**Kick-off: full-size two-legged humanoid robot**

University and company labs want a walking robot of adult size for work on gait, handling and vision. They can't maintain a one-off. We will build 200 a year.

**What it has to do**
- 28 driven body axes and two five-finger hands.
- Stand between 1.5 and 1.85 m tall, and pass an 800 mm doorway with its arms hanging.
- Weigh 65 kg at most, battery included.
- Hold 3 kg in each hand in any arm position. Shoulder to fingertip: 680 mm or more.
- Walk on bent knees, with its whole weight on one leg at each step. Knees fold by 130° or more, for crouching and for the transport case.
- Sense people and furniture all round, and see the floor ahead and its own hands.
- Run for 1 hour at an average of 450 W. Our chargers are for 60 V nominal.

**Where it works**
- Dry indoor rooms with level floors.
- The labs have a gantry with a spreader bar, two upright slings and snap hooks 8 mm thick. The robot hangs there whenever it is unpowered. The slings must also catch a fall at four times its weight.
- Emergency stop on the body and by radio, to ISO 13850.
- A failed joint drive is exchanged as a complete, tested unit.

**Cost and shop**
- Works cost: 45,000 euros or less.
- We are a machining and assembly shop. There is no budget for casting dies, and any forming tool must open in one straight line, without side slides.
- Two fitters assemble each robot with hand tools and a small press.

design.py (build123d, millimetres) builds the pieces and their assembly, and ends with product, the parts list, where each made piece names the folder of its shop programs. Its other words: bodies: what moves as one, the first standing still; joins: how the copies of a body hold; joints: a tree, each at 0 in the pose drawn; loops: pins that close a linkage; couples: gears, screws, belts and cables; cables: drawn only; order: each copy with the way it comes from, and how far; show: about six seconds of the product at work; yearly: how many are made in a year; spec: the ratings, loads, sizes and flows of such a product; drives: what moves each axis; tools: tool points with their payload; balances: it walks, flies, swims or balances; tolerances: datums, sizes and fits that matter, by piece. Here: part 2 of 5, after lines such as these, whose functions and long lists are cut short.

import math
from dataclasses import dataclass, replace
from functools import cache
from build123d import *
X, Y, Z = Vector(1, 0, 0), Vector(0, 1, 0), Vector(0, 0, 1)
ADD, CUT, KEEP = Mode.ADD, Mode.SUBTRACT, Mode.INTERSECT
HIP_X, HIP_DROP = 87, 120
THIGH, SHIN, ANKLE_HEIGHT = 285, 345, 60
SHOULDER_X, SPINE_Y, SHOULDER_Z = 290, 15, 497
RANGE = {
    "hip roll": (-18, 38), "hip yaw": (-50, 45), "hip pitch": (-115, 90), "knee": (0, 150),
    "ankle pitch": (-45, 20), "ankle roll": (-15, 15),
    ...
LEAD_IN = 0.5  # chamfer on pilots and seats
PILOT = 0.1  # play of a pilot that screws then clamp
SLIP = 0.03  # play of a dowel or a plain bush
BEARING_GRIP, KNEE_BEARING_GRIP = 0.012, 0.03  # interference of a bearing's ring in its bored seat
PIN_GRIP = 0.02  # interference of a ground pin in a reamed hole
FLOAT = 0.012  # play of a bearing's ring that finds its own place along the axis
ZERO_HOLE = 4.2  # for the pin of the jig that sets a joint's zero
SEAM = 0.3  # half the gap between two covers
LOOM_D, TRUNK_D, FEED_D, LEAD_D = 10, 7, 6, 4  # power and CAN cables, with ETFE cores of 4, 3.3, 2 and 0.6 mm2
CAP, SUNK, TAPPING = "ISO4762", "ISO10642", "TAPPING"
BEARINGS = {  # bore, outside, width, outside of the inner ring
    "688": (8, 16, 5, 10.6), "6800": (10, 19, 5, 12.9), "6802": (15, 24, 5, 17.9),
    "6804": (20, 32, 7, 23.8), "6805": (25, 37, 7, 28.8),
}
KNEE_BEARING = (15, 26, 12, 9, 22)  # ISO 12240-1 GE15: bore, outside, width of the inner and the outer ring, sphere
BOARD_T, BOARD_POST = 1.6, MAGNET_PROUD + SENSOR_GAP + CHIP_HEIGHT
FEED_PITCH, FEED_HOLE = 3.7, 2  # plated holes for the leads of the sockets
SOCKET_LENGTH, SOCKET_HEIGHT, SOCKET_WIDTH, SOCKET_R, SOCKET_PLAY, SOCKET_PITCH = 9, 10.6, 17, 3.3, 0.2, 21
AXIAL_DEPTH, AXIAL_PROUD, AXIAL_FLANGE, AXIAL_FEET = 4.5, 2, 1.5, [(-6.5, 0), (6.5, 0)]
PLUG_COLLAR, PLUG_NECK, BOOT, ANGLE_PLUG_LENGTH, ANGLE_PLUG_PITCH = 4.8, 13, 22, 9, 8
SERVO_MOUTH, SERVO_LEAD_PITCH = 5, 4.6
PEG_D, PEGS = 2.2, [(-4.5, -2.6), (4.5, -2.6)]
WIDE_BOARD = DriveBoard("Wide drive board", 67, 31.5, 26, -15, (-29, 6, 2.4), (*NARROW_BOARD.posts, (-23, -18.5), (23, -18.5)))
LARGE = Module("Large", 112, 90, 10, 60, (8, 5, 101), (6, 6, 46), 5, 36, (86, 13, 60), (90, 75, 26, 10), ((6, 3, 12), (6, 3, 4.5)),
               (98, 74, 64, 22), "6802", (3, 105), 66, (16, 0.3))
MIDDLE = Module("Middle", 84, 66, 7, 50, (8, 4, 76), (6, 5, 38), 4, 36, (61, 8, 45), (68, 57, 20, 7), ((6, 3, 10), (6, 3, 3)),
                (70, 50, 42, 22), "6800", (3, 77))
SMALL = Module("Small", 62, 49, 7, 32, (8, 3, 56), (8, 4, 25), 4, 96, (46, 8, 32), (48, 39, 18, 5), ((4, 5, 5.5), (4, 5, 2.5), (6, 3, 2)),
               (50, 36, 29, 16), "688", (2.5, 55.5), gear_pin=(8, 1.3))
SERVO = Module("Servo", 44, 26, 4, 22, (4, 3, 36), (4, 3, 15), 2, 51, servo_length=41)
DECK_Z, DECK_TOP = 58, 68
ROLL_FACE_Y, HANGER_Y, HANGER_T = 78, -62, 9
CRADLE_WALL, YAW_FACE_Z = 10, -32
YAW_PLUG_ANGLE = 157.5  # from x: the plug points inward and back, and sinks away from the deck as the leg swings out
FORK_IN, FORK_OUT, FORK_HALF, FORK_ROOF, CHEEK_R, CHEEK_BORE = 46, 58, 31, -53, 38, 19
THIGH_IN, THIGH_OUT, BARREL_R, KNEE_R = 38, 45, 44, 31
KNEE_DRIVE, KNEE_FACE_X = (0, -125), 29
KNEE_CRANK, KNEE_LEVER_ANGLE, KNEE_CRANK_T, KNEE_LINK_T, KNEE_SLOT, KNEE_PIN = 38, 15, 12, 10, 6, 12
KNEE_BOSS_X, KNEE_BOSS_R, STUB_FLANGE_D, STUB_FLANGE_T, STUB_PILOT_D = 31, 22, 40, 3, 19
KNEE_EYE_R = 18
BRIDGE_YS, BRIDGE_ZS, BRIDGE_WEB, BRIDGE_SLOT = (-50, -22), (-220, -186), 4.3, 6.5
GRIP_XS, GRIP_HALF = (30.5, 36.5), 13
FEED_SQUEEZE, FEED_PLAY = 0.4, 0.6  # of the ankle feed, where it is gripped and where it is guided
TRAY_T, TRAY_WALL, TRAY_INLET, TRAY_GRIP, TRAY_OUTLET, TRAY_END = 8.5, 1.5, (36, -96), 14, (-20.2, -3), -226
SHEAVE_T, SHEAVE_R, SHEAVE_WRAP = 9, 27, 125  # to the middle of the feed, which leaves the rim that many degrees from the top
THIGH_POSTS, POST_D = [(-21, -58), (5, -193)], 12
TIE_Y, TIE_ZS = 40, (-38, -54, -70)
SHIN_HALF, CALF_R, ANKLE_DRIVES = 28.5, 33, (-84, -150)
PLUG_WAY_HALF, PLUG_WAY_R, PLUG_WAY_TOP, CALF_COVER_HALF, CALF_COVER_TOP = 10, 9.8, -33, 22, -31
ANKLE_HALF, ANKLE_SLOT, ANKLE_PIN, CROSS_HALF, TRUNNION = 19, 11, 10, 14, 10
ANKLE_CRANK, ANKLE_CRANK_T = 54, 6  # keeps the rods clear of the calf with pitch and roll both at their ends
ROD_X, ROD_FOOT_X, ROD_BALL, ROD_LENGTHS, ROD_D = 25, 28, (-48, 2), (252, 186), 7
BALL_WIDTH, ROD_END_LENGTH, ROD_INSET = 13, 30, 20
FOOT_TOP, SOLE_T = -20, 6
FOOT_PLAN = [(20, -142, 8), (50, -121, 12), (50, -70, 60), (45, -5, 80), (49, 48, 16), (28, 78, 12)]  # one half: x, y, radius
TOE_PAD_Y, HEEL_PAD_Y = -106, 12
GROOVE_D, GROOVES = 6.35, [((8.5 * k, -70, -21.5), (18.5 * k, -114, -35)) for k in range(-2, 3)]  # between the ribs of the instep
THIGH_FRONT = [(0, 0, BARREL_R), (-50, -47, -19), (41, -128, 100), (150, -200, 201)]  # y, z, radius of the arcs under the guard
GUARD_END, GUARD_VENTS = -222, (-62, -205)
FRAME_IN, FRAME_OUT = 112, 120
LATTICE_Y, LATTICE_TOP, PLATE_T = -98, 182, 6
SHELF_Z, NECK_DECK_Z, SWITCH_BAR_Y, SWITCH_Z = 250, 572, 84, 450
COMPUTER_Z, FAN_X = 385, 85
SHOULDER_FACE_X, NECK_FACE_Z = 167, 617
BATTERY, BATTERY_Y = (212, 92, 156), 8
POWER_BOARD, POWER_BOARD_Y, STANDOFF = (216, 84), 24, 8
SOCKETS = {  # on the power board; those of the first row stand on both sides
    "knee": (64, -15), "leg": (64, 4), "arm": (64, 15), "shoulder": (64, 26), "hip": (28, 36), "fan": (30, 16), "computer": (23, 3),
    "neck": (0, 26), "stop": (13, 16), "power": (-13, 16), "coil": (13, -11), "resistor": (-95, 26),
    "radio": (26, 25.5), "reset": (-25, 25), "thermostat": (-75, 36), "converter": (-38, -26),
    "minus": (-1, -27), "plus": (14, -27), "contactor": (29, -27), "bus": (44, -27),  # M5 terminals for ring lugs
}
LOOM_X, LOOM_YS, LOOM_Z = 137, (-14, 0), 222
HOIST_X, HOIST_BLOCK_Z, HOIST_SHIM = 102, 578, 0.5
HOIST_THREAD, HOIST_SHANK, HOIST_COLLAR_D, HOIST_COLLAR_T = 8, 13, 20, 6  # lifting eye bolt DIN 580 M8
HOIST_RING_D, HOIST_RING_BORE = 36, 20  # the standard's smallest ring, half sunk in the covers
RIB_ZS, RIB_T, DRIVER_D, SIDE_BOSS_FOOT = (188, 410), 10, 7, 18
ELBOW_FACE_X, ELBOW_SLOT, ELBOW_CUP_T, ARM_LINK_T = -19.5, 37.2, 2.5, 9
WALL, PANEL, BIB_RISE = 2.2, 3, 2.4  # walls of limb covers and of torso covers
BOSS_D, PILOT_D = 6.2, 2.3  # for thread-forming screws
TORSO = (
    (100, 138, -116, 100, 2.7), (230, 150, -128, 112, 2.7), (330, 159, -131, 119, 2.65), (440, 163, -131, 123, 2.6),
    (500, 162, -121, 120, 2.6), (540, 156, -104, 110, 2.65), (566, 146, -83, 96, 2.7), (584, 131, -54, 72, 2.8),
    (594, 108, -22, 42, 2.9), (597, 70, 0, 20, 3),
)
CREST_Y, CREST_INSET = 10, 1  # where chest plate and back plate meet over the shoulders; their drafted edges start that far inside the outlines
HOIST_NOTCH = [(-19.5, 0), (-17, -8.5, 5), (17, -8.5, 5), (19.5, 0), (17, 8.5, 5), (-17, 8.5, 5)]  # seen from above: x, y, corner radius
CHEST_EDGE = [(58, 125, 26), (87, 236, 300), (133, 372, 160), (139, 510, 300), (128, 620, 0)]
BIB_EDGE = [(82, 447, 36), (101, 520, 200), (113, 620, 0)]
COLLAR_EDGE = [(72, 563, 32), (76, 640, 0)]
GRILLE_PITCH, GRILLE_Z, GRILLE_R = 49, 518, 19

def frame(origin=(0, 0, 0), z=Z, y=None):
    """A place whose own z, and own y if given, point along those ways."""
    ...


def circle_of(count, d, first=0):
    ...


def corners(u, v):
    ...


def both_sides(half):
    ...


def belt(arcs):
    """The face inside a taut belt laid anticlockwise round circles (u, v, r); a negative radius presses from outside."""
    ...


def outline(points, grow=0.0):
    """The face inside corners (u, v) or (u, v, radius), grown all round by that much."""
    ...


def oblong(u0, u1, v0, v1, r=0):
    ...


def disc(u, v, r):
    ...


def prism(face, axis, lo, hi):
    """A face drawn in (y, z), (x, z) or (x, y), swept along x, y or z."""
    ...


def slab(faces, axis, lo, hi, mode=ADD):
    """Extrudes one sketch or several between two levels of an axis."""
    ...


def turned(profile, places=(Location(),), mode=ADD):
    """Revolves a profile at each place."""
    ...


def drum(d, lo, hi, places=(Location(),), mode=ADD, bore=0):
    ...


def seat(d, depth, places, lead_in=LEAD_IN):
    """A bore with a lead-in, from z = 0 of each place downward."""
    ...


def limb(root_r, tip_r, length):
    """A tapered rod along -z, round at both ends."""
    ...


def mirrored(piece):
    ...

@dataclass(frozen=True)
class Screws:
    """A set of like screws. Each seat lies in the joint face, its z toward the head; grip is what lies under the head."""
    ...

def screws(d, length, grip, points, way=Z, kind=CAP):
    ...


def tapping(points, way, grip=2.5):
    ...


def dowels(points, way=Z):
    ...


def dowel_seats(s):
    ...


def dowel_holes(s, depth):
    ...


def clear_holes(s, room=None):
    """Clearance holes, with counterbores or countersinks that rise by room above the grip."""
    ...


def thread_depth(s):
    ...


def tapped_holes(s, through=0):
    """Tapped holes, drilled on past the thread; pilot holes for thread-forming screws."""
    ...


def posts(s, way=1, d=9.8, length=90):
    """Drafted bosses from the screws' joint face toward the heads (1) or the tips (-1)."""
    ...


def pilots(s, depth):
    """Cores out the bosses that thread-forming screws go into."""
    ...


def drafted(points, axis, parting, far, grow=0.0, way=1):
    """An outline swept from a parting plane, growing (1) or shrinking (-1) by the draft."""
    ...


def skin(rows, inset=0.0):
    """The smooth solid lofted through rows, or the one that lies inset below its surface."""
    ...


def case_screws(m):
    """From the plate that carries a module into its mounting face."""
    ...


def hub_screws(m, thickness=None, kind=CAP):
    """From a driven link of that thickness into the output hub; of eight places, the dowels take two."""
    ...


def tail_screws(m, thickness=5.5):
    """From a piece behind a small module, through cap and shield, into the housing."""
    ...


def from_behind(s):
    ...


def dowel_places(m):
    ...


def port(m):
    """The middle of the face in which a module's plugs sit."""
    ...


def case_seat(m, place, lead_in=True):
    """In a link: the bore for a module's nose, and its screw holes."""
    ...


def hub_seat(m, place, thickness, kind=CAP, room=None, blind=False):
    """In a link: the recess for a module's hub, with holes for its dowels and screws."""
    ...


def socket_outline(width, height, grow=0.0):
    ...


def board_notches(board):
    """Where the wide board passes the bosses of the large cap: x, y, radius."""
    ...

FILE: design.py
def make_drive_board(board):
    y, pitch, hole = board.phase_pads
    with BuildPart() as part:
        drum(board.d, 0, BOARD_T)
        slab([oblong(-board.d, board.d, board.flat, board.d), *[disc(*notch) for notch in board_notches(board)]], "z", 0, BOARD_T, CUT)
        drum(FEED_HOLE, 0, BOARD_T, [Pos((k - 1.5) * FEED_PITCH, board.feed_y) for k in range(4)], CUT)
        drum(2.2, 0, BOARD_T, [Pos(post) for post in board.posts], CUT)
        drum(hole, 0, BOARD_T, [Pos(k * pitch, y) for k in (-1, 0, 1)], CUT)
        if board is WIDE_BOARD:
            drum(PEG_D, 0, BOARD_T, [Pos(foot) for foot in AXIAL_FEET], CUT)
    return part.part


def make_servo_case():
    m = SERVO
    with BuildPart() as part:
        turned([(0, -6), (m.hub_d + 0.1, -6), (m.hub_d + 0.1, m.nose), (m.nose_d - PILOT, m.nose, LEAD_IN), (m.nose_d - PILOT, 0), (m.d, 0, LEAD_IN), (m.d, -m.back, 1.5), (0, -m.back)])
        drum(3, -thread_depth(case_screws(m)), 0, case_screws(m).seats, CUT)
        slab(oblong(-5, 5, port(m).Z - 2.5, port(m).Z + 2.5), "y", m.d / 2 - SERVO_MOUTH, m.d, CUT)
    return part.part


def make_servo_output():
    m = SERVO
    with BuildPart() as part:
        turned([(0, -5.95), (m.hub_d, -5.95), (m.hub_d, m.face, LEAD_IN), (0, m.face)])
        turned([(0, 0), (m.dowel, 0), (m.dowel, m.dowel, 0.3), (0, m.dowel)], dowel_places(m))
        drum(3, -thread_depth(hub_screws(m)), 0, hub_screws(m).seats, CUT)
    return part.part


# ================================================================ hip
ROLL_DRIVE = frame((0, ROLL_FACE_Y, 0), -Y, Z)
YAW_HUB = frame((0, 0, YAW_FACE_Z), -Z, X)
YAW_DRIVE = Rot(0, 0, YAW_PLUG_ANGLE) * YAW_HUB
PITCH_DRIVE = frame((-THIGH_IN, 0, 0), -X, Y)
FORK_TOP = YAW_FACE_Z - MIDDLE.seat
ROLL_PLATE_SCREWS = screws(5, 14, 4.8, [(x, ROLL_FACE_Y - LARGE.nose / 2, DECK_Z) for x in (-51, -40, 40, 51)])
HANGER_SCREWS = screws(4, 14, 5.8, [(x, HANGER_Y + HANGER_T / 2, DECK_Z) for x in (-42, 0, 42)])
CHEEK_SCREWS = screws(5, 16, 6.8, [(FORK_IN, y, FORK_TOP - 9) for y in (-22, 0, 22)], X)
MOUTH_AT, MOUTH_SCREWS = frame((FORK_OUT, 0, -HIP_DROP), X), screws(3, 8, 2.5, circle_of(4, 42))
ROLL_PLATE_DOWELS = dowels([(x, ROLL_FACE_Y - LARGE.nose / 2, DECK_Z) for x in (-30, 30)])
HANGER_DOWELS = dowels([(x, HANGER_Y + HANGER_T / 2, DECK_Z) for x in (-19, 19)])
CHEEK_DOWELS = dowels([(FORK_IN, y, FORK_TOP - 9) for y in (-11, 11)], X)


def make_roll_plate():
    r = LARGE.d / 2 + 2
    with BuildPart() as part:
        slab(belt([(0, 0, r), (r, DECK_Z, 0), (-r, DECK_Z, 0)]), "y", ROLL_FACE_Y - LARGE.nose, ROLL_FACE_Y)
        case_seat(LARGE, ROLL_DRIVE)
        tapped_holes(ROLL_PLATE_SCREWS)
        dowel_seats(ROLL_PLATE_DOWELS)
    return part.part


def make_hip_hanger():
    """Carries the front bearing of the roll axis. Its lower corners slope, so that the fork passes them with the leg swung out and turned"""
    _, d, width, _ = BEARINGS["6804"]
    with BuildPart() as part:
        slab(outline(both_sides([(24, -29, 10), (53, -6, 10), (53, 30, 6), (47, 44, 8), (47, DECK_Z)])), "y", HANGER_Y, HANGER_Y + HANGER_T)
        slab([outline([(side * x, z, 7) for x, z in ((23, -21), (46, -3), (46, 30), (23, 30))]) for side in (-1, 1)], "y", HANGER_Y + 3, HANGER_Y + HANGER_T, CUT)
        seat(d - BEARING_GRIP, width, [frame((0, HANGER_Y, 0), -Y)])
        slab(disc(0, 0, d / 2 - 1.5), "y", HANGER_Y, HANGER_Y + HANGER_T, CUT)
        slab(disc(0, -23.5, ZERO_HOLE / 2), "y", HANGER_Y, HANGER_Y + HANGER_T, CUT)
        tapped_holes(HANGER_SCREWS)
        dowel_seats(HANGER_DOWELS)
    return part.part


def make_roll_cradle():
    floor, back, front = YAW_FACE_Z - MIDDLE.nose, ROLL_FACE_Y - LARGE.seat, HANGER_Y + HANGER_T + 1
    bore, _, width, shoulder = BEARINGS["6804"]
    journal = bore + BEARING_GRIP
    with BuildPart() as part:
        slab(oblong(-50, 50, front, back), "z", floor, floor + 13)
        slab(belt([(0, 0, 15), (-39, floor + 13, 0), (39, floor + 13, 0)]), "y", front, front + 8)
        slab(outline(both_sides([(30, front), (47, -24, 20), (47, 24, 20), (34, back - CRADLE_WALL - 5, 20), (34, back)])), "z", floor, 20, KEEP)
        slab(belt([(0, 0, 34), (-34, floor, 0), (34, floor, 0)]), "y", back - CRADLE_WALL, back)
        turned([(0, 0), (journal, 0, LEAD_IN), (journal, width), (shoulder, width), (shoulder, front - HANGER_Y), (0, front - HANGER_Y)], [frame((0, HANGER_Y, 0), Y)])
        drum(MIDDLE.d + 1, YAW_FACE_Z, 0, mode=CUT)
        case_seat(MIDDLE, YAW_DRIVE)
        hub_seat(LARGE, ROLL_DRIVE, CRADLE_WALL + 6.2, room=back - front)  # the driver passes through the front wall
    return part.part


def cheek_outline():
    return belt([(0, -HIP_DROP, CHEEK_R), (FORK_HALF, FORK_ROOF - 9, 0), (FORK_HALF, FORK_TOP, 0), (-FORK_HALF, FORK_TOP, 0), (-FORK_HALF, FORK_ROOF - 9, 0)])


def make_hip_fork():
    """The arched roof and the inner cheek."""
    low = -HIP_DROP - CHEEK_R - 10
    with BuildPart() as part:
        slab(cheek_outline(), "x", -FORK_OUT, FORK_IN)
        slab(outline([(-FORK_IN, low), (-FORK_IN, FORK_ROOF - 7, 7), (-25, FORK_ROOF, 7), (25, FORK_ROOF, 7), (FORK_IN, FORK_ROOF - 7), (FORK_IN, low)]), "y", -50, 50, CUT)
        hub_seat(MIDDLE, YAW_HUB, FORK_TOP - FORK_ROOF)
        hub_seat(MIDDLE, Pos(0, 0, -HIP_DROP) * PITCH_DRIVE, FORK_OUT - FORK_IN)
        tapped_holes(CHEEK_SCREWS)
        dowel_seats(CHEEK_DOWELS)
    return part.part


def make_fork_cheek():
    """The outer cheek. Its stub slides in the thigh's bearing, as the pitch module locates the thigh; the cable enters through it."""
    bore, _, width, shoulder = BEARINGS["6805"]
    journal, axis = bore - FLOAT, [frame((0, 0, -HIP_DROP), X)]
    with BuildPart() as part:
        slab(cheek_outline(), "x", FORK_IN, FORK_OUT)
        turned([(0, THIGH_OUT - width), (journal, THIGH_OUT - width, LEAD_IN), (journal, THIGH_OUT), (shoulder, THIGH_OUT), (shoulder, FORK_IN), (0, FORK_IN)], axis)
        seat(CHEEK_BORE, FORK_OUT, [MOUTH_AT])
        tapped_holes(MOUTH_SCREWS.at(MOUTH_AT))
        clear_holes(CHEEK_SCREWS)
        dowel_holes(CHEEK_DOWELS, FORK_OUT - FORK_IN)
    return part.part


def make_loom_mouth():
    """Keeps the twisting loom off the edge of the cheek's bore."""
    with BuildPart() as part:
        turned([(CHEEK_BORE - 1, 0), (50, 0), (50, MOUTH_SCREWS.grip, 1), (CHEEK_BORE - 1, MOUTH_SCREWS.grip, 1.5)])
        clear_holes(MOUTH_SCREWS, 0)
    return part.part


# ================================================================ thigh and knee
KNEE_MODULE = frame((KNEE_FACE_X, *KNEE_DRIVE), -X, Z.rotate(Axis.X, 22.5))
KNEE_LEVER = Rot(KNEE_LEVER_ANGLE, 0, 0) * Pos(0, 0, KNEE_CRANK)
KNEE_BEARING_X = SHIN_HALF - KNEE_BEARING[3] / 2
KNEE_PIN_SCREW = screws(6, 10, 1.6, [(0, KNEE_CRANK, KNEE_FACE_X + KNEE_SLOT)])
KNEE_LINK = math.hypot(KNEE_DRIVE[0], THIGH + KNEE_DRIVE[1])
TIE_SCREWS = [(TIE_Y, z) for z in TIE_ZS]
BRIDGE_SCREWS = [(-41, -213), (-41, -193), (-29, -203)]
GRIP_AT, GRIP_T = Pos(sum(GRIP_XS) / 2, 0, 0), GRIP_XS[1] - GRIP_XS[0]
SADDLE_SCREWS = screws(3, 10, THIGH_OUT - GRIP_XS[1] - 3.7, [(GRIP_T / 2, 42, z) for z in (-5, -15)], X)
TRAY_SCREWS = screws(3, 12, 6.5, [(-THIGH_IN, y, z) for y, z in ((31, -82), (-24, -80), (10, -178))], X)
FOLDED_SHIN = Pos(0, 0, -THIGH) * Rot(RANGE["knee"][1], 0, 0)
GUARD_TABS, BACK_TABS = [(-34, -70), (-46, -178)], [(48, 10), (53, -64)]


def post_screws(side, posts=(*THIGH_POSTS, *TIE_SCREWS, *BRIDGE_SCREWS)):
    return screws(5, 16, THIGH_OUT - THIGH_IN - 0.2, [(side * THIGH_IN, y, z) for y, z in posts], X * side, SUNK)


def tab_screws(side, tabs):
    return tapping([(side * THIGH_IN, y, z) for y, z in tabs], X * side, 4.5)


def stub_place(side):
    return frame((side * (THIGH_OUT - STUB_FLANGE_T), 0, -THIGH), X * side)


STUB_SCREWS = screws(3, 10, STUB_FLANGE_T - 0.2, circle_of(4, 30, 45), kind=SUNK)


def thigh_plate(side):
    """What the inner (-1) and the outer (1) plate have in common."""
    inner, outer = side * THIGH_IN, side * THIGH_OUT
    slab(belt([*THIGH_FRONT, (0, -THIGH, KNEE_R), (106, -215, -62), (*KNEE_DRIVE, 61), (34, 12, 21)]), "x", inner, outer)
    slab(disc(0, -THIGH, KNEE_BOSS_R), "x", side * KNEE_BOSS_X, inner)
    drum(STUB_FLANGE_D + 0.4, 0, STUB_FLANGE_T, [stub_place(side)], CUT)
    seat(STUB_PILOT_D, THIGH_OUT, [stub_place(side)])
    tapped_holes(STUB_SCREWS.at(stub_place(side)), through=THIGH_OUT - STUB_FLANGE_T - KNEE_BOSS_X)
    slab(disc(-14, 34 - THIGH, ZERO_HOLE / 2), "x", inner, outer, CUT)
    clear_holes(post_screws(side))
    clear_holes(tab_screws(side, GUARD_TABS + BACK_TABS))


@cache
def make_left_inner_thigh():
    with BuildPart() as part:
        thigh_plate(-1)
        seat(94, THIGH_OUT - THIGH_IN - 2.5, [frame((-THIGH_IN, *KNEE_DRIVE), X)], 1)
        case_seat(MIDDLE, PITCH_DRIVE)
        tapped_holes(TRAY_SCREWS, through=THIGH_OUT - THIGH_IN)
    return part.part


@cache
def make_left_outer_thigh():
    """The knee module sits in its cup."""
    _, d, width, _ = BEARINGS["6805"]
    with BuildPart() as part:
        thigh_plate(1)
        slab(disc(*KNEE_DRIVE, LARGE.d / 2 + 2.5), "x", KNEE_FACE_X - LARGE.nose, THIGH_IN)
        slab(disc(*KNEE_DRIVE, LARGE.d / 2 + 0.25), "x", KNEE_FACE_X, THIGH_OUT, CUT)
        for z, r in ((ANKLE_DRIVES[1], CALF_R + 0.6), (sum(ANKLE_DRIVES) / 2, 27)):  # the calf folds in here
            _, y, z = (FOLDED_SHIN * Pos(0, 0, z)).position
            slab(disc(y, z, r), "x", 0, THIGH_IN, CUT)
        case_seat(LARGE, KNEE_MODULE)
        slab(belt([(0, 0, d / 2 + 4), (36, -10, 12)]), "x", GRIP_XS[1], THIGH_IN)
        clear_holes(SADDLE_SCREWS.at(GRIP_AT))
        seat(d - BEARING_GRIP, width, [frame((THIGH_OUT, 0, 0), X)])
        slab(disc(0, 0, d / 2 - 1.5), "x", GRIP_XS[1], THIGH_OUT, CUT)
    return part.part


def make_right_inner_thigh():
    return mirrored(make_left_inner_thigh())


def make_right_outer_thigh():
    return mirrored(make_left_outer_thigh())


def make_thigh_post():
    with BuildPart() as part:
        turned([(0, -THIGH_IN), (POST_D, -THIGH_IN, LEAD_IN), (POST_D, THIGH_IN, LEAD_IN), (0, THIGH_IN)])
        tapped_holes(replace(post_screws(1), seats=[frame(Z * way * THIGH_IN, Z * way) for way in (-1, 1)]))
    return part.part


def make_thigh_tie():
    """Brings the inner plate's half of the knee link's force across to the outer plate."""
    with BuildPart() as part:
        slab(oblong(TIE_Y - POST_D / 2, TIE_Y + POST_D / 2, TIE_ZS[-1] - POST_D / 2, TIE_ZS[0] + POST_D / 2), "x", -THIGH_IN, THIGH_IN)
        for side in (-1, 1):
            tapped_holes(post_screws(side, TIE_SCREWS))
    return part.part


def make_thigh_bridge():
    """Joins the plates above the knee, so that the link's force can't spread them; the link swings in its slot."""
    front, back = BRIDGE_YS
    with BuildPart() as part:
        slab(oblong(-THIGH_IN, THIGH_IN, front, back), "z", *BRIDGE_ZS)
        slab(outline(both_sides([(BRIDGE_SLOT + 4, front + BRIDGE_WEB, 7), (BRIDGE_SLOT + 15, back + 1)])), "z", *BRIDGE_ZS, CUT)
        for side in (-1, 1):
            tapped_holes(post_screws(side, BRIDGE_SCREWS))
    return part.part


def make_loom_saddle():
    """Slides over the square neck of the hip's plug, behind its collar: it keeps the plug in and takes the loom's twist and pull off the socket."""
    slot = (PLUG_NECK + SOCKET_PLAY) / 2
    with BuildPart() as part:
        slab(outline([(-8, GRIP_HALF, 3), (-8, -GRIP_HALF, 3), (47, -21, 3), (47, 0, 3), (14, GRIP_HALF, 10)]), "x", -GRIP_T / 2, GRIP_T / 2)
        slab(outline([(slot, -slot, SOCKET_R), (slot, slot, SOCKET_R), (-6, slot), (-12, slot + 3), (-12, -slot - 3), (-6, -slot)]), "x", -GRIP_T, GRIP_T, CUT)
        tapped_holes(SADDLE_SCREWS, through=GRIP_T)
    return part.part

@cache
def make_left_feed_tray():
    """Grips the ankle feed, shuts its slack bow in against the inner plate, away from the crank, and leads it out between bridge and post."""
    (y, z), (front, back), top, grip = TRAY_INLET, TRAY_OUTLET, TRAY_T - THIGH_IN, (FEED_D - FEED_SQUEEZE) / 2
    room = [(y - TRAY_GRIP, z + 9), (-54, z + 9, 26), (-54, -142, 24), (front, -172, 16), (front, TRAY_END), (back, TRAY_END), (back, -184, 30),
            (9, z - grip - FEED_PLAY, 14), (y - TRAY_GRIP, z - grip - FEED_PLAY)]
    with BuildPart() as part:
        slab([outline(room, TRAY_WALL), oblong(y - TRAY_GRIP, y, z - 7, z + 10, 1)], "x", -THIGH_IN, top)
        slab([belt([(u, v, 4.5), (u - 8, v - 5, 4.5)]) for _, u, v in (place.position for place in TRAY_SCREWS.seats)], "x", -THIGH_IN, top)
        slab([outline(room), oblong(0, y, z - grip, z + grip), oblong(front, back, TRAY_END - 5, TRAY_END + 5)], "x", -THIGH_IN, top - TRAY_WALL, CUT)
        slab([disc(front - 2, TRAY_END, 2.2), disc(back + 2, TRAY_END, 2.2)], "x", -THIGH_IN, top)  # round lips
        clear_holes(TRAY_SCREWS)
    return part.part


def make_right_feed_tray():
    return mirrored(make_left_feed_tray())


def guard_outline(grow):
    return belt([(y, z, r + grow) for y, z, r in [*THIGH_FRONT, (0, -THIGH, KNEE_R)]])


@cache
def make_left_thigh_guard():
    """Wraps the hip barrel and the front of the thigh."""
    with BuildPart() as part:
        slab(guard_outline(SEAM + WALL), "x", -50, 50)
        slab(guard_outline(SEAM), "x", -THIGH_OUT - SEAM, THIGH_OUT + SEAM, CUT)
        slab(guard_outline(-2), "x", -50, 50, CUT)
        slab(outline(both_sides([(46.5, GUARD_END), (49, -130, 500), (46.5, -74), (44.5, -72), (44.5, 50)])), "y", -70, -12, KEEP)
        for side in (-1, 1):
            for y, z in GUARD_TABS:
                add(prism(belt([(y, z, 4), (y - 14, z + 3, 4)]), "x", side * (THIGH_IN - 14), side * THIGH_IN) & prism(guard_outline(1), "x", -50, 50))
            tapped_holes(tab_screws(side, GUARD_TABS), through=14)
        slab([oblong(-42, 2, z - 2, z + 2, 1.5) for z in GUARD_VENTS], "y", -70, -25, CUT)  # vents
    return part.part


def make_right_thigh_guard():
    return mirrored(make_left_thigh_guard())


def make_thigh_back():
    """Covers the hip pitch module's plug and the cable to the ankle."""
    edge = [(8.5, 44.5), (54, 34, 24), (58, -30, 40), (59.5, -84), (8.5, -84)]
    with BuildPart() as part:
        slab(outline(edge, WALL), "x", -THIGH_IN, THIGH_IN)
        slab(outline(edge), "x", -THIGH_IN, THIGH_IN, CUT)
        slab(oblong(9, 80, -82, 46), "x", -THIGH_IN, THIGH_IN, KEEP)
        for side in (-1, 1):
            for y, z in BACK_TABS:
                gusset = outline([(side * THIGH_IN, y - 5), (side * (THIGH_IN - 10), y - 5), (side * (THIGH_IN - 33), y + 18), (side * THIGH_IN, y + 18)])
                add(prism(belt([(y, z, 4), (y + 14, z, 4)]) & outline(edge, 1), "x", -50, 50) & prism(gusset, "z", z - 5, z + 5))
            tapped_holes(tab_screws(side, BACK_TABS), through=20)
    return part.part


def make_knee_stub():
    journal, width = KNEE_BEARING[0] - SLIP, KNEE_BEARING[2]
    shoulder = KNEE_BEARING_X + width / 2 - THIGH_OUT + STUB_FLANGE_T
    with BuildPart() as part:
        turned([(8, STUB_FLANGE_T, LEAD_IN), (STUB_FLANGE_D, STUB_FLANGE_T, LEAD_IN), (STUB_FLANGE_D, 0), (STUB_PILOT_D - SLIP, 0), (STUB_PILOT_D - SLIP, shoulder, 0.3),
                (journal, shoulder), (journal, shoulder - width, LEAD_IN), (8, shoulder - width)])
        clear_holes(STUB_SCREWS)
    return part.part


def make_knee_crank():
    """Drawn in its module's frame, the arm along y."""
    pin = KNEE_BEARING[0] - SLIP
    with BuildPart() as part:
        slab(belt([(0, 0, LARGE.hub_d / 2 + 2.5), (0, KNEE_CRANK, 13)]), "z", LARGE.seat, LARGE.seat + KNEE_CRANK_T)
        hub_seat(LARGE, Location(), KNEE_CRANK_T)
        drum(24, 0, 30, mode=CUT)
        turned([(0, 0), (pin, 0, LEAD_IN), (pin, -2 * KNEE_SLOT), (0, -2 * KNEE_SLOT)], KNEE_PIN_SCREW.seats)
        tapped_holes(KNEE_PIN_SCREW)
    return part.part


def make_knee_bearing(outer):
    bore, d, wide, narrow, ball = KNEE_BEARING
    with BuildPart() as part:
        if outer:
            drum(d, -narrow / 2, narrow / 2)
            Sphere(ball / 2 + 0.03, mode=CUT)
        else:
            drum(d, -wide / 2, wide / 2, bore=bore)
            Sphere(ball / 2, mode=KEEP)
    return part.part


def make_knee_link():
    """A spherical bearing in its upper eye lets the overhung crank pin tilt under load."""
    flank = [(27, math.sqrt((KNEE_EYE_R + 20) ** 2 - 27 ** 2) + 1, -20), (27, KNEE_LINK - 22, -20)]
    with BuildPart() as part:
        slab(belt([(0, 0, KNEE_EYE_R), *flank, (0, KNEE_LINK, 12), *[(-u, v, r) for u, v, r in flank[::-1]]]), "z", -KNEE_LINK_T / 2, KNEE_LINK_T / 2)
        seat(KNEE_BEARING[1] - KNEE_BEARING_GRIP, KNEE_LINK_T, [Pos(0, 0, KNEE_LINK_T / 2)])
        seat(KNEE_PIN + 2, KNEE_LINK_T, [Pos(0, KNEE_LINK, KNEE_LINK_T / 2)])
    return part.part


# ================================================================ shin, ankle and foot
ANKLE_MODULES = [frame((side * (SHIN_HALF - SMALL.nose), 0, z), X * side, Vector(0, 0, -side)) for side, z in zip((-1, 1), ANKLE_DRIVES)]
TOE_BLOCK_SCREWS = screws(5, 14, 5, [(x, ROD_BALL[0], FOOT_TOP) for x in (-11, 11)], -Z)
HEEL_BLOCK_SCREWS = screws(4, 14, 6, [(x, CROSS_HALF + 6, FOOT_TOP) for x in (-15, 15)])
ROD_SCREWS = [screws(6, 25, BALL_WIDTH, [(side * (ROD_FOOT_X - BALL_WIDTH / 2), *ROD_BALL)], X * side) for side in (-1, 1)]
SHEAVE_X, SHEAVE_SCREWS = -SHIN_HALF - SHEAVE_T / 2, screws(3, 12, SHEAVE_T - 3.4, [(-SHIN_HALF, y, -38) for y in (-16, 16)], -X)
CALF_COVER_SCREWS = replace(from_behind(tail_screws(SMALL, ELBOW_CUP_T)), kind=SUNK).at(ANKLE_MODULES[0])
SHIN_CLIPS = [frame((0, -CALF_R, z + shift), -Y) for z, shift in zip(ANKLE_DRIVES, (-5, 5))]


@cache
def make_left_shin():
    upper, lower = ANKLE_DRIVES
    _, lever_y, lever_z = KNEE_LEVER.position
    _, d, _, width, _ = KNEE_BEARING
    with BuildPart() as part:
        slab(belt([(lever_y, lever_z, 11), (-2, 0, 24), (0, upper, CALF_R), (0, lower, CALF_R), (-63, -196, -40), (0, -SHIN, 13),
                   (40, -186, -20), (0, lower, CALF_R), (42, (upper + lower) / 2, -20), (0, upper, CALF_R), (62, -35, -40), (0, 0, 21)]), "x", -SHIN_HALF, SHIN_HALF)
        slab(outline(both_sides([(ANKLE_HALF, -SHIN - 20), (ANKLE_HALF, -280, 60), (SHIN_HALF, -188), (SHIN_HALF, 60)])), "y", -50, 50, KEEP)  # square edges
        slab(oblong(-KNEE_SLOT, KNEE_SLOT, -46, 70, 5.9), "y", -50, 50, CUT)
        slab(oblong(-ANKLE_SLOT, ANKLE_SLOT, -SHIN - 30, 44 - SHIN, 7), "y", -50, 50, CUT)
        slab(outline(both_sides([(14, -292, 7), (23, -189, 7)])), "y", -11, 50, CUT)  # open channel at the back
        for side, module in zip((-1, 1), ANKLE_MODULES):
            slab(oblong(-40, 30, 21, 60), "x", side * 15, side * SHIN_HALF, CUT)
            seat(d - KNEE_BEARING_GRIP, width, [frame((side * SHIN_HALF, 0, 0), X * side)])
            drum(SMALL.d + 0.5, -SMALL.back, 0, [module], CUT)
            case_seat(SMALL, module)
            seat(ANKLE_PIN + 2, ANKLE_HALF, [frame((side * ANKLE_HALF, 0, -SHIN), X * side)])
        slab(oblong(-PLUG_WAY_HALF, PLUG_WAY_HALF, upper, PLUG_WAY_TOP, PLUG_WAY_R), "x", SMALL.nose - SHIN_HALF, SHIN_HALF, CUT)  # ways for plugs and cables
        slab(oblong(-PLUG_WAY_HALF, PLUG_WAY_HALF, upper + SMALL.d / 2, PLUG_WAY_TOP, PLUG_WAY_R), "x", -SHIN_HALF, 0, CUT)
        slab(oblong(-PLUG_WAY_HALF, PLUG_WAY_HALF, lower - 66, lower, 7), "x", -16, -SHIN_HALF, CUT)
        slab(oblong(-7, 7, lower - 62, lower - 44, 6.9), "y", -50, 0, CUT)
        slab(disc(0, 0, d / 2 - 2), "x", -SHIN_HALF, SHIN_HALF, CUT)
        seat(KNEE_PIN - PIN_GRIP, 30, [KNEE_LEVER * frame((15, 0, 0), X)])
        tapped_holes(SHEAVE_SCREWS)
    return part.part


def make_right_shin():
    return mirrored(make_left_shin())


def on_sheave(angle, run=0):
    """A point of the ankle feed: that many degrees forward of the top of the knee's sheave, and on along the tangent."""
    return (Rot(angle, 0, 0) * Pos(SHEAVE_X, -run, SHEAVE_R)).position


def make_knee_sheave():
    """Fills the gap between shin and inner thigh plate. The ankle feed winds into its groove as the knee bends, and its foot grips the feed; one way for each leg."""
    face, back, axis = -SHIN_HALF, -SHIN_HALF - SHEAVE_T, [frame((SHEAVE_X, 0, 0), X)]
    rim, groove, grip = SHEAVE_R + FEED_D / 2 + FEED_PLAY, (FEED_D + FEED_PLAY) / 2, (FEED_D - FEED_SQUEEZE) / 2
    way = [on_sheave(SHEAVE_WRAP, run) for run in (0, 36)]
    with BuildPart() as part:
        slab(belt([(0, -10, 16), (-15, -39, 6), (0, -44, 10), (15, -39, 6)]), "x", back, face)
        drum(2 * rim, -SHEAVE_T / 2, SHEAVE_T / 2, axis)
        turned([(2 * SHEAVE_R - FEED_D, -groove, 1.5), (2 * rim, -groove), (2 * rim, groove), (2 * SHEAVE_R - FEED_D, groove, 1.5)], axis, CUT)
        slab([belt([(side * y, z, grip) for _, y, z in way]) for side in (-1, 1)], "x", SHEAVE_X - groove, face, CUT)
        seat(2 * KNEE_BOSS_R + 1, SHEAVE_T, [frame((back, 0, 0), -X)])
        clear_holes(SHEAVE_SCREWS)
    return part.part


def make_calf_cover():
    """Lies over the back of the upper ankle module and its plug."""
    cap = ANKLE_MODULES[0].position.X + SMALL.back

    def plan(grow):
        return belt([(0, ANKLE_DRIVES[0], CALF_R + grow), (64, -38, -42 + grow), (CALF_COVER_HALF - 3, CALF_COVER_TOP - 3, 3 + grow),
                     (3 - CALF_COVER_HALF, CALF_COVER_TOP - 3, 3 + grow), (-64, -38, -42 + grow)])

    with BuildPart() as part:
        slab(plan(0), "x", SHIN_HALF + SEAM, cap + ELBOW_CUP_T)
        fillet(part.faces().sort_by(Axis.X)[-1].edges(), 1.5)
        slab(plan(-1.6), "x", SHIN_HALF, cap, CUT)
        clear_holes(CALF_COVER_SCREWS, 0)
    return part.part


def make_ankle_crank():
    """Drawn in its module's frame, the arm along y."""
    with BuildPart() as part:
        slab(belt([(0, 0, 18), (0, ANKLE_CRANK, 7)]), "z", SMALL.seat, SMALL.seat + ANKLE_CRANK_T)
        slab(disc(0, ANKLE_CRANK, 13), "z", SMALL.seat, ROD_X + BALL_WIDTH / 2 - SHIN_HALF + SMALL.nose, CUT)
        hub_seat(SMALL, Location(), ANKLE_CRANK_T, SUNK)
        drum(6.1, 0, 20, [Pos(0, ANKLE_CRANK)], CUT)
    return part.part


def make_ankle_rod(centres):
    """M6 at both ends; z = 0 is the middle of the lower ball."""
    lo, hi = ROD_INSET, centres - ROD_INSET
    with BuildPart() as part:
        turned([(0, lo), (6, lo, 0.7), (6, lo + 18), (ROD_D, lo + 18.5), (ROD_D, hi - 18.5), (6, hi - 18), (6, hi, 0.7), (0, hi)])
    return part.part


def make_rod_end():
    """Its eye lies across x, its shank along z."""
    with BuildPart() as part:
        drum(18, -3, 3, [frame(z=X)])
        turned([(0, 7), (5.5, 7), (10, 14), (10, ROD_END_LENGTH), (6, ROD_END_LENGTH), (6, 16), (0, 16)])
        Sphere(6.4, rotation=(0, 90, 0), mode=CUT)
    return part.part


def make_rod_ball():
    with BuildPart() as part:
        Sphere(6.35)
        drum(8.4, -BALL_WIDTH / 2, BALL_WIDTH / 2)
        drum(6.02, -BALL_WIDTH, BALL_WIDTH, mode=CUT)
    return part.part


def make_ankle_cross():
    """The roll trunnions lie along y; the pitch pin is pressed through it."""
    end, journal = CROSS_HALF + TRUNNION, ANKLE_PIN - 0.02
    with BuildPart() as part:
        turned([(0, -end), (journal, -end, LEAD_IN), (journal, -CROSS_HALF), (26, -CROSS_HALF, 1), (26, CROSS_HALF, 1), (journal, CROSS_HALF), (journal, end, LEAD_IN), (0, end)], [frame(z=Y)])
        slab(oblong(-end, end, -20, 20), "x", 0.1 - ANKLE_SLOT, ANKLE_SLOT - 0.1, KEEP)
        seat(ANKLE_PIN - PIN_GRIP, 2 * ANKLE_SLOT, [frame((ANKLE_SLOT - 0.1, 0, 0), X)])
    return part.part


def make_toe_block():
    """Front bearing of the ankle cross; the rods pull on its ends."""
    near, half = -CROSS_HALF - 0.1, ROD_FOOT_X - BALL_WIDTH / 2
    front, back = ROD_BALL[0] - 10, ROD_BALL[0] + 8
    with BuildPart() as part:
        slab(outline(both_sides([(9, near), (9, back, 4), (half, back), (half, front)])), "z", FOOT_TOP, 10)
        slab(outline([(near, FOOT_TOP), (near, 9), (front + 2, 9, 7), (front, FOOT_TOP)]), "x", -half, half, KEEP)
        seat(ANKLE_PIN + 2, TRUNNION + 1, [frame((0, near, 0), Y)])
        for holes in (TOE_BLOCK_SCREWS, *ROD_SCREWS):
            tapped_holes(holes)
    return part.part


def make_heel_block():
    near = CROSS_HALF + 0.1
    with BuildPart() as part:
        slab(outline(both_sides([(20, FOOT_TOP), (20, FOOT_TOP + 6), (9, FOOT_TOP + 6), (9, 9, 8)])), "y", near, near + 12)
        seat(ANKLE_PIN + 2, 12, [frame((0, near, 0), -Y)])
        clear_holes(HEEL_BLOCK_SCREWS, 0)
    return part.part


def make_foot():
    sole = SOLE_T - ANKLE_HEIGHT
    with BuildPart() as part:
        slab(outline([(-150, sole), (-150, -42), (-122, -38, 20), (-64, FOOT_TOP, 30), (36, FOOT_TOP, 30), (82, -30), (82, sole),
                      (HEEL_PAD_Y, sole), (HEEL_PAD_Y - 8, -31, 10), (-68, -31, 30), (TOE_PAD_Y, -46, 10), (TOE_PAD_Y, sole)]), "x", -55, 55)
        slab(outline(both_sides(FOOT_PLAN)), "z", sole, FOOT_TOP, KEEP)
        for top, low in GROOVES:
            run = Vector(top) - Vector(low)
            add(Plane(top, z_dir=run) * limb(GROOVE_D / 2, GROOVE_D / 2, run.length), mode=CUT)
        for side in (-1, 1):
            slab(outline([(side * x, y, r) for x, y, r in ((21, 6, 7), (21, -62, 12), (60, -128, 0), (60, 6, 0))]), "z", FOOT_TOP - 5, FOOT_TOP, CUT)
            slab([outline([(side * x, y, 4.5) for x, y in ((23, -36), (23, -60), (42, -92), (41, -36))]), oblong(side * 23, side * 39, -30, 2, 4.5)], "z", sole, FOOT_TOP, CUT)
        slab(outline(both_sides([(38, 30, 7), (40, 46, 7), (24, 69, 7)])), "z", sole, -33, CUT)  # hollow heel
        clear_holes(TOE_BLOCK_SCREWS, 8)
        tapped_holes(HEEL_BLOCK_SCREWS)
    return part.part


def sole_pad(y0, y1):
    with BuildPart() as part:
        slab(outline(both_sides(FOOT_PLAN)), "z", 0, SOLE_T)
        slab(oblong(-60, 60, y0, y1), "z", 0, SOLE_T, KEEP)
    return part.part


def make_toe_pad():
    return sole_pad(-160, TOE_PAD_Y)


def make_heel_pad():
    return sole_pad(HEEL_PAD_Y, 90)


# ================================================================ torso frame
FRAME_X = (FRAME_IN + FRAME_OUT) / 2
SHOULDER_AXIS = frame((FRAME_OUT, SPINE_Y, SHOULDER_Z), X, -Z)
NECK_AXIS = frame((0, SPINE_Y, NECK_DECK_Z), Z, Y)
SHOULDER_DRIVE = frame((SHOULDER_FACE_X - SHOULDER_X, 0, 0), X, -Z)
SHOULDER_MOUNT_SCREWS = screws(5, 12, 5, circle_of(6, 102))
NECK_MOUNT_SCREWS = screws(3, 10, 4, circle_of(4, 61, 45))
FRAME_FOOT_SCREWS = screws(4, 14, 5.8, [(side * FRAME_X, y, DECK_TOP) for side in (-1, 1) for y in (-88, -40, 10, 58)], -Z)
LATTICE_SCREWS = screws(4, 14, PLATE_T, [(side * FRAME_X, LATTICE_Y, z) for side in (-1, 1) for z in (92, 170)], -Y)
CROSS_MEMBERS = {  # y, z of the screws through each side frame
    "shelf": [(-66, SHELF_Z - PLATE_T / 2), (66, SHELF_Z - PLATE_T / 2)],
    "computers": [(0, COMPUTER_Z - 45), (0, COMPUTER_Z + 40)],
    "neck": [(SPINE_Y - 26, NECK_DECK_Z - PLATE_T / 2), (SPINE_Y + 16, NECK_DECK_Z - PLATE_T / 2), *[(CREST_Y + v, HOIST_BLOCK_Z - 5) for v in (-10, 10)]],
    "switches": [(SWITCH_BAR_Y - PLATE_T / 2, SWITCH_Z - 12), (SWITCH_BAR_Y - PLATE_T / 2, SWITCH_Z + 12)],
}
BATTERY_SCREWS = screws(4, 18, DECK_TOP - DECK_Z, [(x, BATTERY_Y + y, DECK_TOP) for x, y in corners(10, BATTERY[1] / 2 + 8)], -Z)  # reached between the legs
IMU_AT, CONTACTOR_AT, CONVERTER_AT = Pos(0, -72, DECK_TOP), Pos(55, -45, SHELF_Z), Pos(-45, -45, SHELF_Z)
IMU, CONTACTOR, CONVERTER, COMPUTER, SPEAKER = (36, 36, 20), (44, 40, 52), (74, 44, 28), (104, 112, 38), (142, 34, 22)
COMPUTERS_AT = [frame((0, way * PLATE_T / 2, COMPUTER_Z), Y * way, X) for way in (-1, 1)]
SPEAKER_AT = frame((0, -88, GRILLE_Z), Y, Z)
POWER_BOARD_HOLES = corners(POWER_BOARD[0] / 2 - 5, POWER_BOARD[1] / 2 - 5) + both_sides([(70, -5.5), (64, 37)]) + [(0, 37), (-4, -37), (66, -23.5)]
POWER_BOARD_SCREWS = screws(3, 16, STANDOFF + BOARD_T, [(x, POWER_BOARD_Y + y, SHELF_Z) for x, y in POWER_BOARD_HOLES])
FANS_AT = [frame((side * FAN_X, PLATE_T / 2, COMPUTER_Z - 15), Y) for side in (-1, 1)]
FAN_SCREWS = screws(3, 16, 10, [(16, 16), (-16, -16)])
SWITCH_XS = {name: 38 * k - 32 for k, name in enumerate(("Power button", "Stop button", "Reset button", "Service socket"))}  # on the back
RADIO, RADIO_AT = (32, 36, 30), frame((FAN_X, -PLATE_T / 2, COMPUTER_Z + 26), -Y)  # behind the plastic chest plate
RESISTOR, RESISTOR_AT = (42, 28, 15), frame((-79, SWITCH_BAR_Y - PLATE_T, SWITCH_Z), -Y)
HOIST_EYES = screws(HOIST_THREAD, HOIST_SHANK, HOIST_SHIM, [(side * HOIST_X, CREST_Y, HOIST_BLOCK_Z) for side in (-1, 1)])
SPEAKER_SCREWS = tapping([(side * (SPEAKER[0] / 2 + 5), 0) for side in (-1, 1)], Z, 3).at(SPEAKER_AT)
COLLAR_SCREWS = tapping([(side * 54, SPINE_Y, NECK_DECK_Z) for side in (-1, 1)], -Z, PLATE_T)
SIDE_SHELL_SCREWS = screws(3, 10, 3, [(FRAME_OUT, y, z) for y, z in ((-66, 318), (62, 318), (-66, 440))], X)
LOOM_CLAMP_SCREWS = screws(3, 25, 18, [(FRAME_OUT, y, LOOM_Z) for y in (LOOM_YS[0] - 11, LOOM_YS[1] + 11)], X)
HIP_COVER_SCREWS = screws(3, 10, 3, [(FRAME_OUT, y, z) for y, z in ((-84, 152), (-40, 214), (66, 152))], X)


def frame_dowels(side=1):
    return dowels([(side * FRAME_X, y, DECK_TOP) for y in (-74, 40)], -Z)


def member_screws(name, sides=(-1, 1)):
    return Screws(3, 12, 4.8, [frame((side * FRAME_IN, y, z), X * side) for side in sides for y, z in CROSS_MEMBERS[name]])


def rib_ear(way, z):
    return 84 if way < 0 and z < SHELF_Z else 68


def rib_screws(way, z, sides=(-1, 1)):
    return Screws(2.9, 16, 5, [frame((side * FRAME_IN, way * rib_ear(way, z), z), X * side) for side in sides], TAPPING)


def driver_holes(z):
    """Through these, chest plate and back plate are unscrewed while all else stays on."""
    turned([(0, FRAME_OUT), (DRIVER_D + 1, FRAME_OUT), (DRIVER_D - 1, 201), (0, 201)], [frame((0, way * rib_ear(way, z), z), X) for way in (-1, 1)], CUT)


def unit_screws(size):
    """Through the two ears of a bought electrical unit."""
    return screws(3, 8, 3, [(side * (size[0] / 2 + 5), 0) for side in (-1, 1)])


def truss(u0, u1, v0, v1, bar=8, r=4):
    """Four triangular windows that leave a diagonal cross in a rectangle."""
    box = [(u0, v0), (u1, v0), (u1, v1), (u0, v1)]
    middle = ((u0 + u1) / 2, (v0 + v1) / 2)
    return [outline([(*p, r + bar / 2) for p in (a, b, middle)], -bar / 2) for a, b in zip(box, [*box[1:], box[0]])]


def make_pelvis_deck():
    with BuildPart() as part:
        slab(outline(both_sides([(FRAME_OUT + 2, LATTICE_Y - PLATE_T, 6), (136, -66, 10), (136, 40, 20), (145, 62, 8), (145, ROLL_FACE_Y + 2, 4)])), "z", DECK_Z, DECK_TOP)
        windows = [oblong(-30, 30, -40, 56, 8)] + [oblong(side * 40, side * 106, y0, y1, 7) for side in (-1, 1) for y0, y1 in ((-24, 40), (-92, -68))]
        slab(windows, "z", DECK_Z, DECK_TOP, CUT)
        for side in (-1, 1):
            clear_holes(ROLL_PLATE_SCREWS.at(Pos(side * HIP_X, 0)))
            clear_holes(HANGER_SCREWS.at(Pos(side * HIP_X, 0)))
            for pair in (ROLL_PLATE_DOWELS.at(Pos(side * HIP_X, 0)), HANGER_DOWELS.at(Pos(side * HIP_X, 0)), frame_dowels(side)):
                dowel_holes(pair, DECK_TOP - DECK_Z)
        clear_holes(FRAME_FOOT_SCREWS)
        clear_holes(BATTERY_SCREWS, 0)
        tapped_holes(unit_screws(IMU).at(IMU_AT), through=DECK_TOP - DECK_Z)
    return part.part


def make_pelvis_lattice():
    with BuildPart() as part:
        slab(oblong(-FRAME_OUT, FRAME_OUT, DECK_TOP, LATTICE_TOP, 5), "y", LATTICE_Y - PLATE_T, LATTICE_Y)
        slab([w for x in (-108, -36, 36) for z in (72, 125) for w in truss(x, x + 72, z, z + 53, 6, 3.5)], "y", LATTICE_Y - PLATE_T, LATTICE_Y, CUT)
        clear_holes(LATTICE_SCREWS, 0)
    return part.part


@cache
def make_left_side_frame():
    with BuildPart() as part:
        slab(outline([(LATTICE_Y, DECK_TOP), (LATTICE_Y, 186, 10), (-78, 226, 20), (-78, 490, 40), (-26, NECK_DECK_Z + 3, 10), (-6, HOIST_BLOCK_Z, 10),
                      (26, HOIST_BLOCK_Z, 10), (46, NECK_DECK_Z + 3, 10),
                      (78, 535, 30), (SWITCH_BAR_Y + 3, 476, 20), (SWITCH_BAR_Y + 3, 428, 10), (76, 390, 20), (76, DECK_TOP)]), "x", FRAME_IN, FRAME_OUT)
        slab([*truss(-78, 62, 84, 208, 9, 7), oblong(-56, 52, 256, 332, 10), oblong(-56, 56, 350, 416, 10)], "x", FRAME_IN, FRAME_OUT, CUT)
        seat(MIDDLE.d + 6, FRAME_OUT - FRAME_IN, [SHOULDER_AXIS])
        for holes in (SHOULDER_MOUNT_SCREWS.at(SHOULDER_AXIS), SIDE_SHELL_SCREWS, HIP_COVER_SCREWS, LOOM_CLAMP_SCREWS):
            tapped_holes(holes, through=FRAME_OUT - FRAME_IN)
        tapped_holes(FRAME_FOOT_SCREWS)
        dowel_seats(frame_dowels())
        tapped_holes(LATTICE_SCREWS)
        for holes in [member_screws(name, [1]) for name in CROSS_MEMBERS] + [rib_screws(way, z, [1]) for way in (-1, 1) for z in RIB_ZS]:
            clear_holes(holes)
    return part.part


def make_right_side_frame():
    return mirrored(make_left_side_frame())


def make_loom_clamp():
    """Its two eyes grip the sleeves of a leg's looms."""
    front, back = LOOM_YS
    with BuildPart() as part:
        slab(outline([(FRAME_OUT, front - 16), (LOOM_X + 8, front - 16, 6), (LOOM_X + 8, back + 16, 6), (FRAME_OUT, back + 16)]), "z", -5, 5)
        slab([disc(LOOM_X, y, LOOM_D / 2 - 0.2) for y in LOOM_YS], "z", -5, 5, CUT)
        slab([oblong(LOOM_X, LOOM_X + 9, y - 3.5, y + 3.5) for y in LOOM_YS], "z", -5, 5, CUT)
        clear_holes(LOOM_CLAMP_SCREWS.at(Pos(0, 0, -LOOM_Z)), 8)
    return part.part


def make_shelf():
    with BuildPart() as part:
        slab(oblong(-FRAME_IN, FRAME_IN, -72, 72, 3), "z", SHELF_Z - PLATE_T, SHELF_Z)
        windows = [oblong(side * 10, side * 62, -14, 54, 7) for side in (-1, 1)] + [oblong(side * 78, side * 104, -6, 54, 7) for side in (-1, 1)]
        slab([*windows, oblong(-76, -14, -60, -30, 7)], "z", SHELF_Z - PLATE_T, SHELF_Z, CUT)
        tapped_holes(member_screws("shelf"))
        for holes in (POWER_BOARD_SCREWS, unit_screws(CONTACTOR).at(CONTACTOR_AT), unit_screws(CONVERTER).at(CONVERTER_AT)):
            tapped_holes(holes, through=PLATE_T)
    return part.part


def computer_screws(k):
    return unit_screws(COMPUTER).at(COMPUTERS_AT[k] * Pos(0, 20 - 40 * k))


def make_computer_plate():
    with BuildPart() as part:
        slab(outline(both_sides([(FRAME_IN, COMPUTER_Z - 64), (FRAME_IN, COMPUTER_Z + 48), (60, COMPUTER_Z + 64, 10)])), "y", -PLATE_T / 2, PLATE_T / 2)
        slab([oblong(-46, 46, COMPUTER_Z - 44, COMPUTER_Z + 44, 8)], "y", -PLATE_T / 2, PLATE_T / 2, CUT)
        drum(36, -PLATE_T, 0, FANS_AT, CUT)
        tapped_holes(member_screws("computers"))
        for holes in (computer_screws(0), computer_screws(1), unit_screws(RADIO).at(RADIO_AT), *[FAN_SCREWS.at(p) for p in FANS_AT]):
            tapped_holes(holes, through=PLATE_T)
    return part.part


def make_switch_bar():
    with BuildPart() as part:
        slab(oblong(-FRAME_IN, FRAME_IN, SWITCH_Z - 18, SWITCH_Z + 18, 2), "y", SWITCH_BAR_Y - PLATE_T, SWITCH_BAR_Y)
        slab([disc(x, SWITCH_Z, 11.15) for x in SWITCH_XS.values()], "y", SWITCH_BAR_Y - PLATE_T, SWITCH_BAR_Y, CUT)  # IEC 60947-5-1 panel holes, 22.3
        tapped_holes(member_screws("switches"))
        tapped_holes(unit_screws(RESISTOR).at(RESISTOR_AT), through=PLATE_T)
    return part.part


def make_neck_deck():
    """The hoist eyes are screwed into blocks at its ends, whose faced tops carry their whole collars."""
    with BuildPart() as part:
        slab(outline(both_sides([(FRAME_IN, SPINE_Y - 32), (FRAME_IN, SPINE_Y + 22), (30, SPINE_Y + 40, 20)]) + [(0, SPINE_Y - 44, 60)]), "z", NECK_DECK_Z - PLATE_T, NECK_DECK_Z)
        seat(SERVO.d + 6, PLATE_T, [NECK_AXIS])
        tapped_holes(NECK_MOUNT_SCREWS.at(NECK_AXIS), through=PLATE_T)
        slab([oblong(side * (HOIST_X - HOIST_COLLAR_D / 2 - 1), side * FRAME_IN, CREST_Y - 15, CREST_Y + 15) for side in (-1, 1)], "z", NECK_DECK_Z, HOIST_BLOCK_Z)
        tapped_holes(HOIST_EYES, through=HOIST_BLOCK_Z - NECK_DECK_Z + PLATE_T)
        tapped_holes(member_screws("neck"))
        clear_holes(COLLAR_SCREWS, 0)
    return part.part


def module_cup(m, height, flange_d, flange_screws):
    """A flanged cup whose floor carries a module."""
    bore, wall, flange = m.d + 1, m.d + 6, flange_screws.grip
    turned([(bore, -2), (wall - PILOT, -2, LEAD_IN), (wall - PILOT, 0), (flange_d, 0), (flange_d, flange, LEAD_IN), (wall, flange),
            (wall, height + m.nose, 1), (m.nose_d, height + m.nose), (m.nose_d, height, LEAD_IN), (bore, height)])
    clear_holes(case_screws(m).at(Pos(0, 0, height)))
    clear_holes(flange_screws, 0)


def make_shoulder_mount():
    with BuildPart() as part:
        module_cup(MIDDLE, SHOULDER_FACE_X - FRAME_OUT, 113, SHOULDER_MOUNT_SCREWS)
    return part.part

def make_neck_mount():
    with BuildPart() as part:
        module_cup(SERVO, NECK_FACE_Z - NECK_DECK_Z, 69, NECK_MOUNT_SCREWS)
        slab(Pos(0, NECK_FACE_Z - NECK_DECK_Z + port(SERVO).Z) * socket_outline(14, 8), "y", 15, 30, CUT)  # for the plug
    return part.part


# ================================================================ bought electrical units
def make_unit(size, ear_offsets=(0,)):
    """A cased unit on z = 0 with a mounting ear at each end."""
    length, width, height = size
    with BuildPart() as part:
        slab(oblong(-length / 2, length / 2, -width / 2, width / 2, 4), "z", 0, height)
        slab(oblong(-length / 2 - 10, length / 2 + 10, min(ear_offsets) - 6, max(ear_offsets) + 6, 3), "z", 0, 3)
        for v in ear_offsets:
            clear_holes(unit_screws(size).at(Pos(0, v)), 0)
    return part.part


def make_battery():
    length, width, height = BATTERY
    with BuildPart() as part:
        slab(oblong(-length / 2, length / 2, BATTERY_Y - width / 2, BATTERY_Y + width / 2, 6), "z", DECK_TOP, DECK_TOP + height)
        slab(oblong(-20, 20, BATTERY_Y - width / 2 - 14, BATTERY_Y + width / 2 + 14, 4), "z", DECK_TOP, DECK_TOP + 12)
        drum(4, -thread_depth(BATTERY_SCREWS), 0, BATTERY_SCREWS.seats, CUT)
        drum(16, -8, 0, [frame((0, BATTERY_Y + width / 2, DECK_TOP + 34), Y)], CUT)  # charge socket, under the back plate's edge
    return part.part


def make_fan():
    with BuildPart() as part:
        slab(oblong(-20, 20, -20, 20, 3), "z", 0, 10)
        drum(37, 0, 10, mode=CUT, bore=18)
        slab([oblong(-19, 19, -1, 1), oblong(-1, 1, -19, 19)], "z", 8, 10)
        clear_holes(FAN_SCREWS, 0)
    return part.part


def make_button(head_d, reach):
    """A 22 mm panel button; the panel's face is z = 0."""
    with BuildPart() as part:
        turned([(0, -32), (22, -32), (22, 0), (28, 0), (28, reach), (head_d, reach + 0.1), (head_d, reach + head_d / 4, head_d / 10), (0, reach + head_d / 4)])
    return part.part


def make_service_socket():
    """An RJ45 feed-through for a 22 mm panel hole."""
    with BuildPart() as part:
        add(make_button(26, 28))
        slab([oblong(-5.9, 5.9, -2.5, 4.4), oblong(-3.1, 3.1, -5, 0)], "z", 20, 40, CUT)  # IEC 60603-7
    return part.part


def make_hoist_eye():
    """Its collar bears at z = 0. It goes in with thread locker, on a shim that is peeled until the tight ring lies across the shoulders."""
    bar = (HOIST_RING_D - HOIST_RING_BORE) / 2
    with BuildPart() as part:
        with Locations((0, 0, HOIST_RING_D / 2)):
            Torus((HOIST_RING_D - bar) / 2, bar / 2, rotation=(90, 0, 0))
        turned([(0, -HOIST_SHANK), (HOIST_THREAD, -HOIST_SHANK), (HOIST_THREAD, 0), (HOIST_COLLAR_D, 0), (HOIST_COLLAR_D, HOIST_COLLAR_T, 1), (0, HOIST_COLLAR_T)])
    return part.part


def make_hoist_shim():
    with BuildPart() as part:
        drum(HOIST_COLLAR_D, 0, HOIST_SHIM, bore=HOIST_THREAD + 0.4)
    return part.part


def xt60_pins(x, y):
    return [(x + pin, y) for pin in (-3.6, 3.6)]


def make_power_board():
    length, width = POWER_BOARD
    with BuildPart() as part:
        slab(oblong(-length / 2, length / 2, -width / 2, width / 2), "z", 0, BOARD_T)
        drum(3.2, 0, BOARD_T, [Pos(p) for p in POWER_BOARD_HOLES], CUT)
        for x, y in both_sides([SOCKETS[name] for name in ("knee", "leg", "arm", "shoulder", "hip")]):
            drum(4.5, 0, BOARD_T, [Pos(pin) for pin in xt60_pins(x, y)], CUT)
    return part.part


# ================================================================ torso covers
# A moulded cover is cut from its body; the toolmaker cuts the same features from a block, to shape the core.
def grille_holes():
    for x in (-GRILLE_PITCH, 0, GRILLE_PITCH):
        for row in (-1.5, -0.5, 0.5, 1.5):
            for k in range(-3, 4):
                u, v, way = 5.2 * k, 9.5 * row, (-1) ** k * math.copysign(2.4, row)
                if math.hypot(u, v) < GRILLE_R:
                    yield [(x + u - 2.7, GRILLE_Z + v - way), (x + u + 2.7, GRILLE_Z + v - way), (x + u, GRILLE_Z + v + way)]


def slot(u0, u1, v):
    return [(u0, v - 3.5, 2.8), (u1, v - 3.5, 2.8), (u1, v + 3.5, 2.8), (u0, v + 3.5, 2.8)]


@cache
def chest_body(inset=0.0):
    """The torso with the raised panel that carries the grilles."""
    return skin(TORSO, inset) + (skin(TORSO, inset - BIB_RISE) & drafted(both_sides(BIB_EDGE), "y", CREST_Y + 5, -140, 1 - inset, -1))


def hoist_notches():
    return [prism(Pos(side * HOIST_X, CREST_Y) * outline(HOIST_NOTCH), "z", NECK_DECK_Z, 640) for side in (-1, 1)]


def torso_plate(way):
    """Trims the chest plate (-1) or the back plate (1)."""
    add(drafted(both_sides(CHEST_EDGE), "y", CREST_Y + way * SEAM, way * 140, -CREST_INSET), mode=KEEP)
    add(drafted(both_sides(COLLAR_EDGE), "y", CREST_Y, way * 141, SEAM + CREST_INSET, -1), mode=CUT)
    add(hoist_notches(), mode=CUT)


def make_chest_plate(body=None):
    with BuildPart() as part:
        add(body or chest_body())
        torso_plate(-1)
        add(chest_body(PANEL).cut(*posts(SPEAKER_SCREWS, -1, BOSS_D)), mode=CUT)
        add([drafted(hole, "y", -100, -141, 0.15, -1) for hole in (*grille_holes(), slot(-26, 26, 435))], mode=CUT)  # with the microphone slot
        pilots(SPEAKER_SCREWS, 19)
    return part.part
